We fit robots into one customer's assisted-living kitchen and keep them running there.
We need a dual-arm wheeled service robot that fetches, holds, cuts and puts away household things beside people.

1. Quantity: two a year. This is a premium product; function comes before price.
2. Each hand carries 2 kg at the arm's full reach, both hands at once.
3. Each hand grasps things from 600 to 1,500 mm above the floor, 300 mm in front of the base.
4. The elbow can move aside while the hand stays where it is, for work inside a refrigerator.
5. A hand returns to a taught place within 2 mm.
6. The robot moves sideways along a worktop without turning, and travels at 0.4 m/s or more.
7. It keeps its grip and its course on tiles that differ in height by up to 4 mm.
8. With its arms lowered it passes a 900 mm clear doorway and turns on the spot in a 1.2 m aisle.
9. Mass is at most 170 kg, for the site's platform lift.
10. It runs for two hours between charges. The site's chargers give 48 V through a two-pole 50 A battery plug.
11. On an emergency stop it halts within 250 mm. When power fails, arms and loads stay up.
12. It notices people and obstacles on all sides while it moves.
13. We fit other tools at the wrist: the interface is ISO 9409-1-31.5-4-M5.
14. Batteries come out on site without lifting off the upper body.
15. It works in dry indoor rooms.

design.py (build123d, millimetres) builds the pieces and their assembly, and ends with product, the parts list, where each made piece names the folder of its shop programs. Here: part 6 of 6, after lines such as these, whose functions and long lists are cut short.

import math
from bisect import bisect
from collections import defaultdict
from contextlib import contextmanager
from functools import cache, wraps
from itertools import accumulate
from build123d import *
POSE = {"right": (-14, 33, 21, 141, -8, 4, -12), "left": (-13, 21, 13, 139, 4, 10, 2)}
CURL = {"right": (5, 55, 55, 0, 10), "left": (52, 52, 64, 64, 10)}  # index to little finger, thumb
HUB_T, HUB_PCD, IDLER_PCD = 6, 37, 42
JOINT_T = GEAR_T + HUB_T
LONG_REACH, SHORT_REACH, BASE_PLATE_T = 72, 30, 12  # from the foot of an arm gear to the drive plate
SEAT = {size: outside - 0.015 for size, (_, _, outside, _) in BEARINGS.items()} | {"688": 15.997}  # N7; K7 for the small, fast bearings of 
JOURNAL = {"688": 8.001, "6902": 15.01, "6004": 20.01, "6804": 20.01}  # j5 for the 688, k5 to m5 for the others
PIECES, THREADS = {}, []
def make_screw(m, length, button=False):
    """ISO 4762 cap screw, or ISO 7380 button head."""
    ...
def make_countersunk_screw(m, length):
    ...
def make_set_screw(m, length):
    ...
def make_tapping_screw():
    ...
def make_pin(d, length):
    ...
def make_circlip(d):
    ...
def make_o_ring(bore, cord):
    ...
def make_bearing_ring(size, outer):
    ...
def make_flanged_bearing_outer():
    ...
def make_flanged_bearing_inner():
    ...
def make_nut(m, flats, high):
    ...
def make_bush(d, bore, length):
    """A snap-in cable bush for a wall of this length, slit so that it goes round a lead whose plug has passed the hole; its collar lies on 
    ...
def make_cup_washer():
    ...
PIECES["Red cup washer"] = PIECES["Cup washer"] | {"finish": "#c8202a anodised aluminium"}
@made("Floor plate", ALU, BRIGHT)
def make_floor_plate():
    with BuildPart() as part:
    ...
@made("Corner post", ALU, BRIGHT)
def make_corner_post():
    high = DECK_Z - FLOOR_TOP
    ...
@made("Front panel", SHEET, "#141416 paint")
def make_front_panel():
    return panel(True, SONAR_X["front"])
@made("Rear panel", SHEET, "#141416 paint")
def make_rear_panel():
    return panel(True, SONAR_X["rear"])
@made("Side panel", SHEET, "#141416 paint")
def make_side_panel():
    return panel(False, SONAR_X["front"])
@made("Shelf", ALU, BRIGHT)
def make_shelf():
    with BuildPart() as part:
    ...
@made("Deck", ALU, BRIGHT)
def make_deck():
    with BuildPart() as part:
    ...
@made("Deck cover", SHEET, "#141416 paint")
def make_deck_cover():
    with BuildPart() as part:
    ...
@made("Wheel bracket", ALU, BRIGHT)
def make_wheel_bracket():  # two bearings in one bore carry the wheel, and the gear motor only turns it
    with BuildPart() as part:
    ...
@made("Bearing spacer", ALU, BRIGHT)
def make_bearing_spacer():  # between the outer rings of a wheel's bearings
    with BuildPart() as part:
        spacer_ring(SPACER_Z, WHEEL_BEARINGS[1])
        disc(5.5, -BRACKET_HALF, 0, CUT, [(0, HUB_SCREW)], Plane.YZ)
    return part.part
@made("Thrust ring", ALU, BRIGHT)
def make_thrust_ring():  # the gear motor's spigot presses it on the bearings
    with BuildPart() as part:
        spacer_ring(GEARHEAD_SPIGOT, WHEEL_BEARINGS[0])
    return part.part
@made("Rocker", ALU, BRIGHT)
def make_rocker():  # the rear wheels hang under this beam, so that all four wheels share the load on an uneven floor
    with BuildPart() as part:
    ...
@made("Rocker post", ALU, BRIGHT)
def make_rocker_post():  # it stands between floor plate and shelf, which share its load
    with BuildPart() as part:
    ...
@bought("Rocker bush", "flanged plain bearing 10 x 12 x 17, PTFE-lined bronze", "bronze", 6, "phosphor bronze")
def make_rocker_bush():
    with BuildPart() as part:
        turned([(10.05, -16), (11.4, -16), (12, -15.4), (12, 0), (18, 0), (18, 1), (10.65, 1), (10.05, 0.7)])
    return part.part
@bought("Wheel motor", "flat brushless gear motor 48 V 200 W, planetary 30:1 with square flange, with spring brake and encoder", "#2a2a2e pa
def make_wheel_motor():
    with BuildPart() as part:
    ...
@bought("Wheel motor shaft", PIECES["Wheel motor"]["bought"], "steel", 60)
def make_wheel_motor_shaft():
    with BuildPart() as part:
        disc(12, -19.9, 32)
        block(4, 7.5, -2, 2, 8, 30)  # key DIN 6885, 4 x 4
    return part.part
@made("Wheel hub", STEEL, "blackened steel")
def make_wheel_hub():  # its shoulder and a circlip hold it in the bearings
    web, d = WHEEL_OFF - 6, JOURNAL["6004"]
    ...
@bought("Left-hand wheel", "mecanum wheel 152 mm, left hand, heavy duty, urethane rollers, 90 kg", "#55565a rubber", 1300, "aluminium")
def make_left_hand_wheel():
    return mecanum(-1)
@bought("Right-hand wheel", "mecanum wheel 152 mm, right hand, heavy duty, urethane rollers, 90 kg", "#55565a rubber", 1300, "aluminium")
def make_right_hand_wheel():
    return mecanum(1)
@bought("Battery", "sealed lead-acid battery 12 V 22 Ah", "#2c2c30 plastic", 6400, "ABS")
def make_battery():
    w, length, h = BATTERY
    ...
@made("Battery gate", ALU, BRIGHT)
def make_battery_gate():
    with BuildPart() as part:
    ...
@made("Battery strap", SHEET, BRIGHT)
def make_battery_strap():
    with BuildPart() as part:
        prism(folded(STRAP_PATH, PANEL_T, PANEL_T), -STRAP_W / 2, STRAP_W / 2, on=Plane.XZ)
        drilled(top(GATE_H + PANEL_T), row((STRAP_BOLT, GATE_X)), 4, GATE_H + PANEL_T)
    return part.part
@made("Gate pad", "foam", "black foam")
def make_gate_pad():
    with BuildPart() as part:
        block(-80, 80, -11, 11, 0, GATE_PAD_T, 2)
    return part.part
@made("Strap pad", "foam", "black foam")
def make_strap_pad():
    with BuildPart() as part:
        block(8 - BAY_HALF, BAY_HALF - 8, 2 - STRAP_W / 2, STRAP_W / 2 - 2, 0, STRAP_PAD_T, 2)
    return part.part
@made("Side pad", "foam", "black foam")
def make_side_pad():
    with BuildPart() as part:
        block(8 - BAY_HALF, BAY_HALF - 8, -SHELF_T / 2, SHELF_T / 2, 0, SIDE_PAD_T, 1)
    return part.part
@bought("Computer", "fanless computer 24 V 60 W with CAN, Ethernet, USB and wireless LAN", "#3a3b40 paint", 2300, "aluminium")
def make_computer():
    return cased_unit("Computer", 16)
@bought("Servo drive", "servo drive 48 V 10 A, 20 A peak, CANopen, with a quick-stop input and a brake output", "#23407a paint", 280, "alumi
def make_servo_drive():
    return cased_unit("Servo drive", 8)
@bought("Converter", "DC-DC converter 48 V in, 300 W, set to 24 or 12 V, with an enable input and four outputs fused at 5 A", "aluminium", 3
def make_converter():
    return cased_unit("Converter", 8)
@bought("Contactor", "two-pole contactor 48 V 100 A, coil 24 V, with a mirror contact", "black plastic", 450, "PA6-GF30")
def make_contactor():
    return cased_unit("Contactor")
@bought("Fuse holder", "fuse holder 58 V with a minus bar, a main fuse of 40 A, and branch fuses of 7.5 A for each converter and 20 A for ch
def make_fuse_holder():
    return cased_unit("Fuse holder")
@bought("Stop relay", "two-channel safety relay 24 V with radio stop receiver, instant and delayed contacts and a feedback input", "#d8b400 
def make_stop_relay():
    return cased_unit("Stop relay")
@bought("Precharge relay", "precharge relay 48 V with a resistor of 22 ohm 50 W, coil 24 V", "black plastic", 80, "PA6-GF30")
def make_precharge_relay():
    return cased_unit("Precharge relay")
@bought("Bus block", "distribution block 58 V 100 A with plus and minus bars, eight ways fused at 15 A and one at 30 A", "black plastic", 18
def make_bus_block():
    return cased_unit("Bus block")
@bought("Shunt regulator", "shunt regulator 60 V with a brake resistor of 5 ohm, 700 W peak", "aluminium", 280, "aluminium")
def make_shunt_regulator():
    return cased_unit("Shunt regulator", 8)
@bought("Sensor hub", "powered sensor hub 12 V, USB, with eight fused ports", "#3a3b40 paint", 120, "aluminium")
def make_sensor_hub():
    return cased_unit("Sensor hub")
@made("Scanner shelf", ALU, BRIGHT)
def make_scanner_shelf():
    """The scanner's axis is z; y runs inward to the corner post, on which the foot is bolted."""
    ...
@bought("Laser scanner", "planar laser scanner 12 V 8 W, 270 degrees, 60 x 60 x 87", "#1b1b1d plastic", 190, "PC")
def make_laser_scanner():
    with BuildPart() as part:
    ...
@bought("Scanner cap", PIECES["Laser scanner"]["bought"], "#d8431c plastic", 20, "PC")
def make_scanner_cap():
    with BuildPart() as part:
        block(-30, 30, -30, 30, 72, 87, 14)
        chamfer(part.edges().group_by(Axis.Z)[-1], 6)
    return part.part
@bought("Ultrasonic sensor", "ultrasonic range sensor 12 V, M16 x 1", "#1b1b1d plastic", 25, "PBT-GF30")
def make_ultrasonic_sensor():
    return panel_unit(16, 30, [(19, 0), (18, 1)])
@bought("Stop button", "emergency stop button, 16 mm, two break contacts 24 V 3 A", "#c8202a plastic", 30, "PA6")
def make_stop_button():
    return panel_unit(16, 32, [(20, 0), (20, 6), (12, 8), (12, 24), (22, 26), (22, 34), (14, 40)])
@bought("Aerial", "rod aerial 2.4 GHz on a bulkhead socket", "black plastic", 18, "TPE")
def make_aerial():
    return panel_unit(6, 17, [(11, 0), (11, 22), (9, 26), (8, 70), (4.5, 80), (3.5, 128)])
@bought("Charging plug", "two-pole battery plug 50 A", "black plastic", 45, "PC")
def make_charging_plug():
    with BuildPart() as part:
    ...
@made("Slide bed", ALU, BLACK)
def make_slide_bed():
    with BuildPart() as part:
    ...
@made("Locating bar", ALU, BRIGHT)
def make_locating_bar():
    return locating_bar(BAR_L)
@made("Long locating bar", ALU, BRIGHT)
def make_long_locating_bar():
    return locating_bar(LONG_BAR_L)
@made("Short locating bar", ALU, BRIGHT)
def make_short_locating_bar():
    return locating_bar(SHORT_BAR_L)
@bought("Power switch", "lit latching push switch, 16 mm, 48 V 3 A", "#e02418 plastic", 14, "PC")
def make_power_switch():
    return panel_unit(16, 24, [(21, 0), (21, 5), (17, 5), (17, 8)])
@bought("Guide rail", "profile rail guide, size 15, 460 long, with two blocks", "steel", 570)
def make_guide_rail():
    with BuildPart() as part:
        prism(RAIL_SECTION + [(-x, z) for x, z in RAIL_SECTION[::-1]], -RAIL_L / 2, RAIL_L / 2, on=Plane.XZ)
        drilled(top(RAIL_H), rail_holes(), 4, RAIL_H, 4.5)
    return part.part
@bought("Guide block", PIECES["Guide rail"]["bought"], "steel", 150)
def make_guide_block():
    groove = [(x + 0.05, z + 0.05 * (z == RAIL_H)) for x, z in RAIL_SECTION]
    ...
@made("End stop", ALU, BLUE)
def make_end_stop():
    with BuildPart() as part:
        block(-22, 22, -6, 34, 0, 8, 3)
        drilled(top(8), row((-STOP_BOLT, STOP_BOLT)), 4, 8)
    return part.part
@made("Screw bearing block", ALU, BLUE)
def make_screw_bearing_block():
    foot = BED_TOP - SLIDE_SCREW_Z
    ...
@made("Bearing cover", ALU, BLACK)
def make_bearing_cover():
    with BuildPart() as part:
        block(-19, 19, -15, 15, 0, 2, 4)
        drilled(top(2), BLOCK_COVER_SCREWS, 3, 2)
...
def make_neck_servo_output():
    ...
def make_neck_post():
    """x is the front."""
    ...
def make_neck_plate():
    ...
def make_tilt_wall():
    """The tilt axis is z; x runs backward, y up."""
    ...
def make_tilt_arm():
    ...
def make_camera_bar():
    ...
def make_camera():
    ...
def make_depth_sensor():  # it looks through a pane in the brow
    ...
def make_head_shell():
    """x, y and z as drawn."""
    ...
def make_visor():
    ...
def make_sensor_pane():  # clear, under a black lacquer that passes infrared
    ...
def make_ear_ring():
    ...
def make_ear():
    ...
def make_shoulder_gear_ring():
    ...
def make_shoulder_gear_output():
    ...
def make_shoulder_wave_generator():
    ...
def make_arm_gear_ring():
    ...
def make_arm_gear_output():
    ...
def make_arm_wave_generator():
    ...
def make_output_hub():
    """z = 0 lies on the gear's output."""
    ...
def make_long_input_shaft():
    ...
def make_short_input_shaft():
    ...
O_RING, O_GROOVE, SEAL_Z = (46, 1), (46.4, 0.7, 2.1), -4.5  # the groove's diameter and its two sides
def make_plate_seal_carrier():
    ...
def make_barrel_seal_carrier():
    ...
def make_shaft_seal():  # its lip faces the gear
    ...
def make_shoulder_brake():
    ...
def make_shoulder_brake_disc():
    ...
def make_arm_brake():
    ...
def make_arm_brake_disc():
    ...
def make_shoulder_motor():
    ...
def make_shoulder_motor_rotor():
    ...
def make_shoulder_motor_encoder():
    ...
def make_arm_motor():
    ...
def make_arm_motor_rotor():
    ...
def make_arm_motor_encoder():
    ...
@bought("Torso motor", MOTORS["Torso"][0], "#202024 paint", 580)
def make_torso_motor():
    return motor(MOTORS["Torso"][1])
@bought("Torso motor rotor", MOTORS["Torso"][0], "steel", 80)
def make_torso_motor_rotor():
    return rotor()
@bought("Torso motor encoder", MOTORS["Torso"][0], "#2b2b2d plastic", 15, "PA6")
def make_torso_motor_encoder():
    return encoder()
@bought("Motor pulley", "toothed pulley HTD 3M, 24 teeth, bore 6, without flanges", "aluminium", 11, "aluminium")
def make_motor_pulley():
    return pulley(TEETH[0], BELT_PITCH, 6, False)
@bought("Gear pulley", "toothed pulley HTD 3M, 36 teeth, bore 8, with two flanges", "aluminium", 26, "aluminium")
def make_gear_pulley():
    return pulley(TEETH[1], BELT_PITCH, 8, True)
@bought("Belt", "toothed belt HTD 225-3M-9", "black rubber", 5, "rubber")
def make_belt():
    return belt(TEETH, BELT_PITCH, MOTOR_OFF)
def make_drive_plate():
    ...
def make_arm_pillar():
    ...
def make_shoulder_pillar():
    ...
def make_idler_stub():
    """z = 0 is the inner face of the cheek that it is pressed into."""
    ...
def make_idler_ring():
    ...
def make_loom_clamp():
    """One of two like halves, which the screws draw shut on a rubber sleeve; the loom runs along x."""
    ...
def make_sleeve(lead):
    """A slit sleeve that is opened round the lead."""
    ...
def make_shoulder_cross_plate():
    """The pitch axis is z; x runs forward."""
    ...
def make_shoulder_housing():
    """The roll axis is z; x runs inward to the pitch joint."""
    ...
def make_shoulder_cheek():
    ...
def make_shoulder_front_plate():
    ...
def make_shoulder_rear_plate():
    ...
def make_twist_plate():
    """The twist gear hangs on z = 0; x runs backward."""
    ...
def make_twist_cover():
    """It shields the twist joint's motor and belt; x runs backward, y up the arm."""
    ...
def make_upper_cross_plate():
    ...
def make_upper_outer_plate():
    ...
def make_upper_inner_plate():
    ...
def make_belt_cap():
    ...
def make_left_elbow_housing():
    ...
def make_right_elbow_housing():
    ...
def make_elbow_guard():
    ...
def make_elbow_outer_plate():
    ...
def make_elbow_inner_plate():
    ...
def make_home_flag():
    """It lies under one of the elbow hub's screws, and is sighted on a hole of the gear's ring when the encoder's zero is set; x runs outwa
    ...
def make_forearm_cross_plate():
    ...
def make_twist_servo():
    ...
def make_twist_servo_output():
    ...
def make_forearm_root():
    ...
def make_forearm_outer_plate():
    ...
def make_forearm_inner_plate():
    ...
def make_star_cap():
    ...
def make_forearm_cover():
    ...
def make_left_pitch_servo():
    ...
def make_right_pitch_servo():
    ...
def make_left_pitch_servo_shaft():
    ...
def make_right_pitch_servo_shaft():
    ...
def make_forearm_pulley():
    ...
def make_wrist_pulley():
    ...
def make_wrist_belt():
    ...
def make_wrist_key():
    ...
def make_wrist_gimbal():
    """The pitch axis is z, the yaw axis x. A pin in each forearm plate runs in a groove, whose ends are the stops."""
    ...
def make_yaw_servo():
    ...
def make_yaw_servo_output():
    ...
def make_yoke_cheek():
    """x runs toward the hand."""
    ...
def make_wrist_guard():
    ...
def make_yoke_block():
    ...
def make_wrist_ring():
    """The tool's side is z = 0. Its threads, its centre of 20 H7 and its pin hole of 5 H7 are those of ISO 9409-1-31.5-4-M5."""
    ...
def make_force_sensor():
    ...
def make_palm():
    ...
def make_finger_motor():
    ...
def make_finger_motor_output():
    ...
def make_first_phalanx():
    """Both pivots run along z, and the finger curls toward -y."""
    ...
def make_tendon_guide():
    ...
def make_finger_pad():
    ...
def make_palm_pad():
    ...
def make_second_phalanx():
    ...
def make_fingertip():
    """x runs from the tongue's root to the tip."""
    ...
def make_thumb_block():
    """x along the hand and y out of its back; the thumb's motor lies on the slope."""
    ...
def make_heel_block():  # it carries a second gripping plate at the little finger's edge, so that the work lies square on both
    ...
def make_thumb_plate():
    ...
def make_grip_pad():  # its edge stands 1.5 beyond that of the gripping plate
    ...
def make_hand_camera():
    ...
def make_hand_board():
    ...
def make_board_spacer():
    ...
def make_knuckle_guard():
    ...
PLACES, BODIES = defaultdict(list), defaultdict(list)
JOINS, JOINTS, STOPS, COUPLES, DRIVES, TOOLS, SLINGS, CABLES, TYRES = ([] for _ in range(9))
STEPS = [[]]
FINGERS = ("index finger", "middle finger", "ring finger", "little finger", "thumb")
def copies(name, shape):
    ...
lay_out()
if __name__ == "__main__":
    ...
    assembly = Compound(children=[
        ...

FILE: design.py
        *copies("Mast", make_mast()),  # Mast
        *copies("Chest bar", make_chest_bar()),  # Chest bar
        *copies("Mast angle", make_mast_angle()),  # Mast angle
        *copies("Tie rod", make_tie_rod()),  # Tie rod
        *copies("Joint drive", make_joint_drive()),  # Joint drive
        *copies("USB hub", make_usb_hub()),  # USB hub
        *copies("Fuse board", make_fuse_board()),  # Fuse board
        *copies("Gas spring rod", make_gas_spring_rod()),  # Gas spring rod
        *copies("Gas spring", make_gas_spring()),  # Gas spring
        *copies("Chest plate", make_chest_plate()),  # Chest plate
        *copies("Box side", make_box_side()),  # Box side
        *copies("Shoulder pillar", make_shoulder_pillar()),  # Shoulder pillar
        *copies("Plate seal carrier", make_plate_seal_carrier()),  # Plate seal carrier
        *copies("Shaft seal", make_shaft_seal()),  # Shaft seal
        *copies("Drive plate", make_drive_plate()),  # Drive plate
        *copies("Shoulder brake", make_shoulder_brake()),  # Shoulder brake
        *copies("Shoulder brake disc", make_shoulder_brake_disc()),  # Shoulder brake disc
        *copies("Shoulder motor", make_shoulder_motor()),  # Shoulder motor
        *copies("Shoulder motor rotor", make_shoulder_motor_rotor()),  # Shoulder motor rotor
        *copies("Shoulder motor encoder", make_shoulder_motor_encoder()),  # Shoulder motor encoder
        *copies("Long input shaft", make_long_input_shaft()),  # Long input shaft
        *copies("Shoulder gear ring", make_shoulder_gear_ring()),  # Shoulder gear ring
        *copies("Shoulder gear output", make_shoulder_gear_output()),  # Shoulder gear output
        *copies("Shoulder wave generator", make_shoulder_wave_generator()),  # Shoulder wave generator
        *copies("Output hub", make_output_hub()),  # Output hub
        *copies("Right lift chain", make_right_lift_chain()),  # Right lift chain
        *copies("Left lift chain", make_left_lift_chain()),  # Left lift chain
        *copies("Box floor", make_box_floor()),  # Box floor
        *copies("Box lid", make_box_lid()),  # Box lid
        *copies("Neck servo", make_neck_servo()),  # Neck servo
        *copies("Neck servo output", make_neck_servo_output()),  # Neck servo output
        *copies("Microphone array", make_microphone_array()),  # Microphone array
        *copies("Box front", make_box_front()),  # Box front
        *copies("Speaker", make_speaker()),  # Speaker
        *copies("Neck post", make_neck_post()),  # Neck post
        *copies("Neck plate", make_neck_plate()),  # Neck plate
        *copies("Tilt wall", make_tilt_wall()),  # Tilt wall
        *copies("Camera bar", make_camera_bar()),  # Camera bar
        *copies("Tilt arm", make_tilt_arm()),  # Tilt arm
        *copies("Camera", make_camera()),  # Camera
        *copies("Depth sensor", make_depth_sensor()),  # Depth sensor
        *copies("Head shell", make_head_shell()),  # Head shell
        *copies("Visor", make_visor()),  # Visor
        *copies("Sensor pane", make_sensor_pane()),  # Sensor pane
        *copies("Ear ring", make_ear_ring()),  # Ear ring
        *copies("Ear", make_ear()),  # Ear
        *copies("Shoulder cross plate", make_shoulder_cross_plate()),  # Shoulder cross plate
        *copies("Shoulder housing", make_shoulder_housing()),  # Shoulder housing
        *copies("Barrel seal carrier", make_barrel_seal_carrier()),  # Barrel seal carrier
        *copies("Shoulder cheek", make_shoulder_cheek()),  # Shoulder cheek
        *copies("Idler stub", make_idler_stub()),  # Idler stub
        *copies("Loom clamp", make_loom_clamp()),  # Loom clamp
        *copies("Shoulder front plate", make_shoulder_front_plate()),  # Shoulder front plate
        *copies("Twist plate", make_twist_plate()),  # Twist plate
        *copies("Arm pillar", make_arm_pillar()),  # Arm pillar
        *copies("Arm brake", make_arm_brake()),  # Arm brake
        *copies("Arm brake disc", make_arm_brake_disc()),  # Arm brake disc
        *copies("Arm motor", make_arm_motor()),  # Arm motor
        *copies("Arm motor rotor", make_arm_motor_rotor()),  # Arm motor rotor
        *copies("Arm motor encoder", make_arm_motor_encoder()),  # Arm motor encoder
        *copies("Arm gear ring", make_arm_gear_ring()),  # Arm gear ring
        *copies("Arm gear output", make_arm_gear_output()),  # Arm gear output
        *copies("Arm wave generator", make_arm_wave_generator()),  # Arm wave generator
        *copies("Shoulder rear plate", make_shoulder_rear_plate()),  # Shoulder rear plate
        *copies("Idler ring", make_idler_ring()),  # Idler ring
        *copies("Twist cover", make_twist_cover()),  # Twist cover
        *copies("Upper cross plate", make_upper_cross_plate()),  # Upper cross plate
        *copies("Right elbow housing", make_right_elbow_housing()),  # Right elbow housing
        *copies("Short input shaft", make_short_input_shaft()),  # Short input shaft
        *copies("Elbow guard", make_elbow_guard()),  # Elbow guard
        *copies("Hand converter", make_hand_converter()),  # Hand converter
        *copies("Upper outer plate", make_upper_outer_plate()),  # Upper outer plate
        *copies("Upper inner plate", make_upper_inner_plate()),  # Upper inner plate
        *copies("Belt cap", make_belt_cap()),  # Belt cap
        *copies("Elbow outer plate", make_elbow_outer_plate()),  # Elbow outer plate
        *copies("Home flag", make_home_flag()),  # Home flag
        *copies("Forearm cross plate", make_forearm_cross_plate()),  # Forearm cross plate
        *copies("Twist servo", make_twist_servo()),  # Twist servo
        *copies("Twist servo output", make_twist_servo_output()),  # Twist servo output
        *copies("Elbow inner plate", make_elbow_inner_plate()),  # Elbow inner plate
        *copies("Forearm root", make_forearm_root()),  # Forearm root
        *copies("Forearm outer plate", make_forearm_outer_plate()),  # Forearm outer plate
        *copies("Flanged bearing outer", make_flanged_bearing_outer()),  # Flanged bearing outer
        *copies("Flanged bearing inner", make_flanged_bearing_inner()),  # Flanged bearing inner
        *copies("Right pitch servo", make_right_pitch_servo()),  # Right pitch servo
        *copies("Right pitch servo shaft", make_right_pitch_servo_shaft()),  # Right pitch servo shaft
        *copies("Star cap", make_star_cap()),  # Star cap
        *copies("Wrist gimbal", make_wrist_gimbal()),  # Wrist gimbal
        *copies("Yaw servo", make_yaw_servo()),  # Yaw servo
        *copies("Yaw servo output", make_yaw_servo_output()),  # Yaw servo output
        *copies("Wrist key", make_wrist_key()),  # Wrist key
        *copies("Forearm pulley", make_forearm_pulley()),  # Forearm pulley
        *copies("Wrist pulley", make_wrist_pulley()),  # Wrist pulley
        *copies("Wrist belt", make_wrist_belt()),  # Wrist belt
        *copies("Forearm inner plate", make_forearm_inner_plate()),  # Forearm inner plate
        *copies("Drive cover", make_drive_cover()),  # Drive cover
        *copies("Forearm cover", make_forearm_cover()),  # Forearm cover
        *copies("Yoke block", make_yoke_block()),  # Yoke block
        *copies("Wrist ring", make_wrist_ring()),  # Wrist ring
        *copies("Force sensor", make_force_sensor()),  # Force sensor
        *copies("Palm", make_palm()),  # Palm
        *copies("Hand camera", make_hand_camera()),  # Hand camera
        *copies("Thumb block", make_thumb_block()),  # Thumb block
        *copies("Thumb plate", make_thumb_plate()),  # Thumb plate
        *copies("Grip pad", make_grip_pad()),  # Grip pad
        *copies("Finger motor output", make_finger_motor_output()),  # Finger motor output
        *copies("Finger motor", make_finger_motor()),  # Finger motor
        *copies("First phalanx", make_first_phalanx()),  # First phalanx
        *copies("Tendon guide", make_tendon_guide()),  # Tendon guide
        *copies("Finger pad", make_finger_pad()),  # Finger pad
        *copies("Second phalanx", make_second_phalanx()),  # Second phalanx
        *copies("Fingertip", make_fingertip()),  # Fingertip
        *copies("Heel block", make_heel_block()),  # Heel block
        *copies("Palm pad", make_palm_pad()),  # Palm pad
        *copies("Board spacer", make_board_spacer()),  # Board spacer
        *copies("Hand board", make_hand_board()),  # Hand board
        *copies("Knuckle guard", make_knuckle_guard()),  # Knuckle guard
        *copies("Yoke cheek", make_yoke_cheek()),  # Yoke cheek
        *copies("Wrist guard", make_wrist_guard()),  # Wrist guard
        *copies("Left elbow housing", make_left_elbow_housing()),  # Left elbow housing
        *copies("Left pitch servo", make_left_pitch_servo()),  # Left pitch servo
        *copies("Left pitch servo shaft", make_left_pitch_servo_shaft()),  # Left pitch servo shaft
        *copies("Bearing 6000 inner", make_bearing_ring("6000", False)),  # Bearing 6000 inner
        *copies("Bearing 6000 outer", make_bearing_ring("6000", True)),  # Bearing 6000 outer
        *copies("Bearing 6004 inner", make_bearing_ring("6004", False)),  # Bearing 6004 inner
        *copies("Bearing 6004 outer", make_bearing_ring("6004", True)),  # Bearing 6004 outer
        *copies("Bearing 6804 inner", make_bearing_ring("6804", False)),  # Bearing 6804 inner
        *copies("Bearing 6804 outer", make_bearing_ring("6804", True)),  # Bearing 6804 outer
        *copies("Bearing 688 inner", make_bearing_ring("688", False)),  # Bearing 688 inner
        *copies("Bearing 688 outer", make_bearing_ring("688", True)),  # Bearing 688 outer
        *copies("Bush 10x6x20", make_bush(10, 6, 20)),  # Bush 10x6x20
        *copies("Bush 16x14x9.5", make_bush(16, 14, 9.5)),  # Bush 16x14x9.5
        *copies("Bush 20x16x8", make_bush(20, 16, 8)),  # Bush 20x16x8
        *copies("Bush 20x18x12", make_bush(20, 18, 12)),  # Bush 20x18x12
        *copies("Bush 20x18x3", make_bush(20, 18, 3)),  # Bush 20x18x3
        *copies("Bush 20x18x8", make_bush(20, 18, 8)),  # Bush 20x18x8
        *copies("Bush 40x38x8", make_bush(40, 38, 8)),  # Bush 40x38x8
        *copies("Bush 50x48x8", make_bush(50, 48, 8)),  # Bush 50x48x8
        *copies("Button screw M3x8", make_screw(3, 8, True)),  # Button screw M3x8
        *copies("Button screw M4x10", make_screw(4, 10, True)),  # Button screw M4x10
        *copies("Button screw M5x20", make_screw(5, 20, True)),  # Button screw M5x20
        *copies("Circlip 10", make_circlip(10)),  # Circlip 10
        *copies("Circlip 20", make_circlip(20)),  # Circlip 20
        *copies("Countersunk screw M6x20", make_countersunk_screw(6, 20)),  # Countersunk screw M6x20
        *copies("Nut M16", make_nut(16, 24, 8)),  # Nut M16
        *copies("Nut M6", make_nut(6, 10, 5.2)),  # Nut M6
        *copies("O-ring", make_o_ring(*O_RING)),  # O-ring
        *copies("Pin 10x90", make_pin(10, 90)),  # Pin 10x90
        *copies("Pin 2.5x20", make_pin(2.5, 20)),  # Pin 2.5x20
        *copies("Pin 3x20", make_pin(3, 20)),  # Pin 3x20
        *copies("Pin 4x12", make_pin(4, 12)),  # Pin 4x12
        *copies("Pin 4x20", make_pin(4, 20)),  # Pin 4x20
        *copies("Pin 4x8", make_pin(4, 8)),  # Pin 4x8
        *copies("Pin 6x12", make_pin(6, 12)),  # Pin 6x12
        *copies("Pin 6x20", make_pin(6, 20)),  # Pin 6x20
        *copies("Red cup washer", make_cup_washer()),  # Red cup washer
        *copies("Screw M2.5x16", make_screw(2.5, 16)),  # Screw M2.5x16
        *copies("Screw M2.5x25", make_screw(2.5, 25)),  # Screw M2.5x25
        *copies("Screw M2.5x6", make_screw(2.5, 6)),  # Screw M2.5x6
        *copies("Screw M2.5x8", make_screw(2.5, 8)),  # Screw M2.5x8
        *copies("Screw M2x20", make_screw(2, 20)),  # Screw M2x20
        *copies("Screw M2x6", make_screw(2, 6)),  # Screw M2x6
        *copies("Screw M2x8", make_screw(2, 8)),  # Screw M2x8
        *copies("Screw M3x10", make_screw(3, 10)),  # Screw M3x10
        *copies("Screw M3x12", make_screw(3, 12)),  # Screw M3x12
        *copies("Screw M3x14", make_screw(3, 14)),  # Screw M3x14
        *copies("Screw M3x16", make_screw(3, 16)),  # Screw M3x16
        *copies("Screw M3x25", make_screw(3, 25)),  # Screw M3x25
        *copies("Screw M3x30", make_screw(3, 30)),  # Screw M3x30
        *copies("Screw M3x6", make_screw(3, 6)),  # Screw M3x6
        *copies("Screw M3x8", make_screw(3, 8)),  # Screw M3x8
        *copies("Screw M4x10", make_screw(4, 10)),  # Screw M4x10
        *copies("Screw M4x14", make_screw(4, 14)),  # Screw M4x14
        *copies("Screw M4x16", make_screw(4, 16)),  # Screw M4x16
        *copies("Screw M4x20", make_screw(4, 20)),  # Screw M4x20
        *copies("Screw M4x25", make_screw(4, 25)),  # Screw M4x25
        *copies("Screw M4x30", make_screw(4, 30)),  # Screw M4x30
        *copies("Screw M4x40", make_screw(4, 40)),  # Screw M4x40
        *copies("Screw M4x6", make_screw(4, 6)),  # Screw M4x6
        *copies("Screw M5x10", make_screw(5, 10)),  # Screw M5x10
        *copies("Screw M5x12", make_screw(5, 12)),  # Screw M5x12
        *copies("Screw M5x16", make_screw(5, 16)),  # Screw M5x16
        *copies("Screw M5x20", make_screw(5, 20)),  # Screw M5x20
        *copies("Screw M5x30", make_screw(5, 30)),  # Screw M5x30
        *copies("Screw M6x16", make_screw(6, 16)),  # Screw M6x16
        *copies("Screw M6x20", make_screw(6, 20)),  # Screw M6x20
        *copies("Screw M6x30", make_screw(6, 30)),  # Screw M6x30
        *copies("Set screw M2x4", make_set_screw(2, 4)),  # Set screw M2x4
        *copies("Set screw M3x4", make_set_screw(3, 4)),  # Set screw M3x4
        *copies("Set screw M3x6", make_set_screw(3, 6)),  # Set screw M3x6
        *copies("Set screw M4x5", make_set_screw(4, 5)),  # Set screw M4x5
        *copies("Sleeve 10", make_sleeve(10)),  # Sleeve 10
        *copies("Sleeve 4", make_sleeve(4)),  # Sleeve 4
        *copies("Sleeve 6", make_sleeve(6)),  # Sleeve 6
        *copies("Tapping screw", make_tapping_screw()),  # Tapping screw
    ])

    product = {
        "name": "CIROS dual-arm wheeled service robot",
        "yearly": 2,
        "pieces": {name: PIECES[name] for name in PLACES},
        "bodies": dict(BODIES),
        "joins": JOINS,
        "joints": JOINTS,
        "stops": STOPS,

        "couples": COUPLES,  # past 45 degrees of curl a finger's straightening tendon goes slack by up to 0.7; its ratio stands as 1
        "drives": DRIVES,
        "tools": TOOLS,
        "slings": SLINGS,
        "rolls": {"along": [0, -1, 0], "wheels": TYRES},
        # Supply rails
        #   48 V, 40 A: four 12 V 22 Ah batteries in series -> main fuse -> two contactors in series -> bus block. The charging lead lies across the whole pack, behind a 20 A fuse.
        #     From the bus block: 15 A fuses for each wheel, the slide, the lift (1.5 mm2) and the shunt regulator, and a 30 A fuse for the chest (two leads of 6 mm2).
        #     From the chest's fuse board: 10 A fuses for each of the six shoulder drives (1 mm2) and for each arm's loom (1.5 mm2), and 3 A fuses for neck pan and neck tilt.
        #   24 V, 5 A an output: the first converter, for the three computers and the stop relay.
        #   12 V, 5 A an output: the second converter, for the sensor hub in the base and the USB hub in the chest. Each converter has a 7.5 A fuse, and the power switch enables both.
        #   5 V, 0.9 A a port: the USB hub, for the microphones and both hand cameras.
        # Stop circuit: the stop button and the wireless stop work the stop relay. Its instant contacts open the quick-stop pair of the bus lead: every drive ramps to rest (the base at
        #   1 m/s2, half of what would lift its rear wheels) and closes its brake, and the shunt regulator takes the energy. After 0.6 s its delayed contacts drop both contactors, whose
        #   mirror contacts it watches. On reset the first contactor closes, the precharge relay fills the drives through its resistor, and then the second closes.
        #   Every drive is on the bus lead (CAN and quick stop) from the first computer: along the shelf, up the right slide chain to the lift's drive, up the right lift chain, and through the drives on the mast.
        #     From the two shoulder pitch drives it goes on in the looms of arms and neck. It runs at 500 kbit/s, and the hand boards terminate it.
        #   Four wheel motors and the slide's motor, with their brakes: five servo drives on the shelf, one lead each with the encoder's pairs.
        #   Lift motor, brake and encoder: the servo drive on the rear plate, fed through the slide's left chain.
        #   Shoulder pitch, roll and arm twist motors, encoders and brakes: six drive boards on the mast, fed through the lift's left chain.
        #   Elbow motor, encoder and brake: a drive board on the upper arm's bar; the converter beside it makes 12 V for the hand. The arm's loom (48 V, 10 A, bus) reaches the drive, and a link the converter.
        #   Forearm twist, wrist pitch and wrist yaw servos with their brakes: three covered drive boards on the forearm. The loom from the converter (48 V, 12 V, bus) reaches the pitch's, and links reach the other two; the hand's loom starts at the yaw's.
        #   Five finger motors with encoders, and the force sensor (12 V, CAN), each on a socket of its own: the hand board (12 V, 2 A, CAN). The worms hold the grip without power.
        #   Neck pan: the middle drive board on the mast. Neck tilt: the drive board on the tilt wall, fed up the neck post.
        #   Scanners and range sensors (12 V): the sensor hub, and from there the second computer on the shelf.
        #   Head cameras, depth sensor, speaker (12 V), microphones and hand cameras (5 V): the USB hub, and from there the computer on the rear plate, which Ethernet joins to the first.
        "cables": CABLES,
        "order": STEPS[0],
        "tolerances": {  # the seats and journals of the 688 bearings are drawn at the middle of K7 and j5
            **{name: {"features": [{"at": [0, 0, z], "d": SEAT["688"], "size": "JS7"}]}
               for name, z in (("Output hub", HUB_T - 2), ("Drive plate", -2), ("Shoulder housing", -LONG_REACH - 2), ("Left elbow housing", -SHORT_REACH - 2), ("Right elbow housing", -SHORT_REACH - 2))},
            **{name: {"features": [{"at": [0, 0, z], "d": JOURNAL["688"], "size": "js5"} for z in (-reach - 2, JOINT_T - 2)]}
               for name, reach in (("Long input shaft", LONG_REACH), ("Short input shaft", SHORT_REACH))},
        },
        "show": [
            {"move": {"roll": 300, "neck pan": -25, "neck tilt": 20}, "seconds": 1.2},
            {"move": {"slide": 120, "lift": -130, "neck pan": 0, "neck tilt": 35, **{f"{s} {j}": v for s in POSE for j, v in (("shoulder pitch", 45), ("elbow", -75), ("shoulder roll", -10), ("arm twist", -10))},
                      **{f"{s} {n}": -curl for s in POSE for n, curl in zip(FINGERS, CURL[s])}}, "seconds": 1.8},
            {"move": {**{f"{s} {j}": v for s in POSE for j, v in (("forearm twist", 40), ("wrist pitch", -20), ("wrist yaw", 20))},
                      **{f"{s} {n}": (15 if n == "thumb" else 40) - curl for s in POSE for n, curl in zip(FINGERS, CURL[s])}}, "seconds": 1.2},
            {"move": {"lift": 80, "slide": -40, "neck tilt": 0, "neck pan": 25, **{f"{s} {j}": v for s in POSE for j, v in (("shoulder pitch", 60), ("elbow", -50), ("wrist pitch", 15))}}, "seconds": 1.8},
        ],
        "spec": {"grams": 150000, "volts": 48, "run_hours": 2},
    }
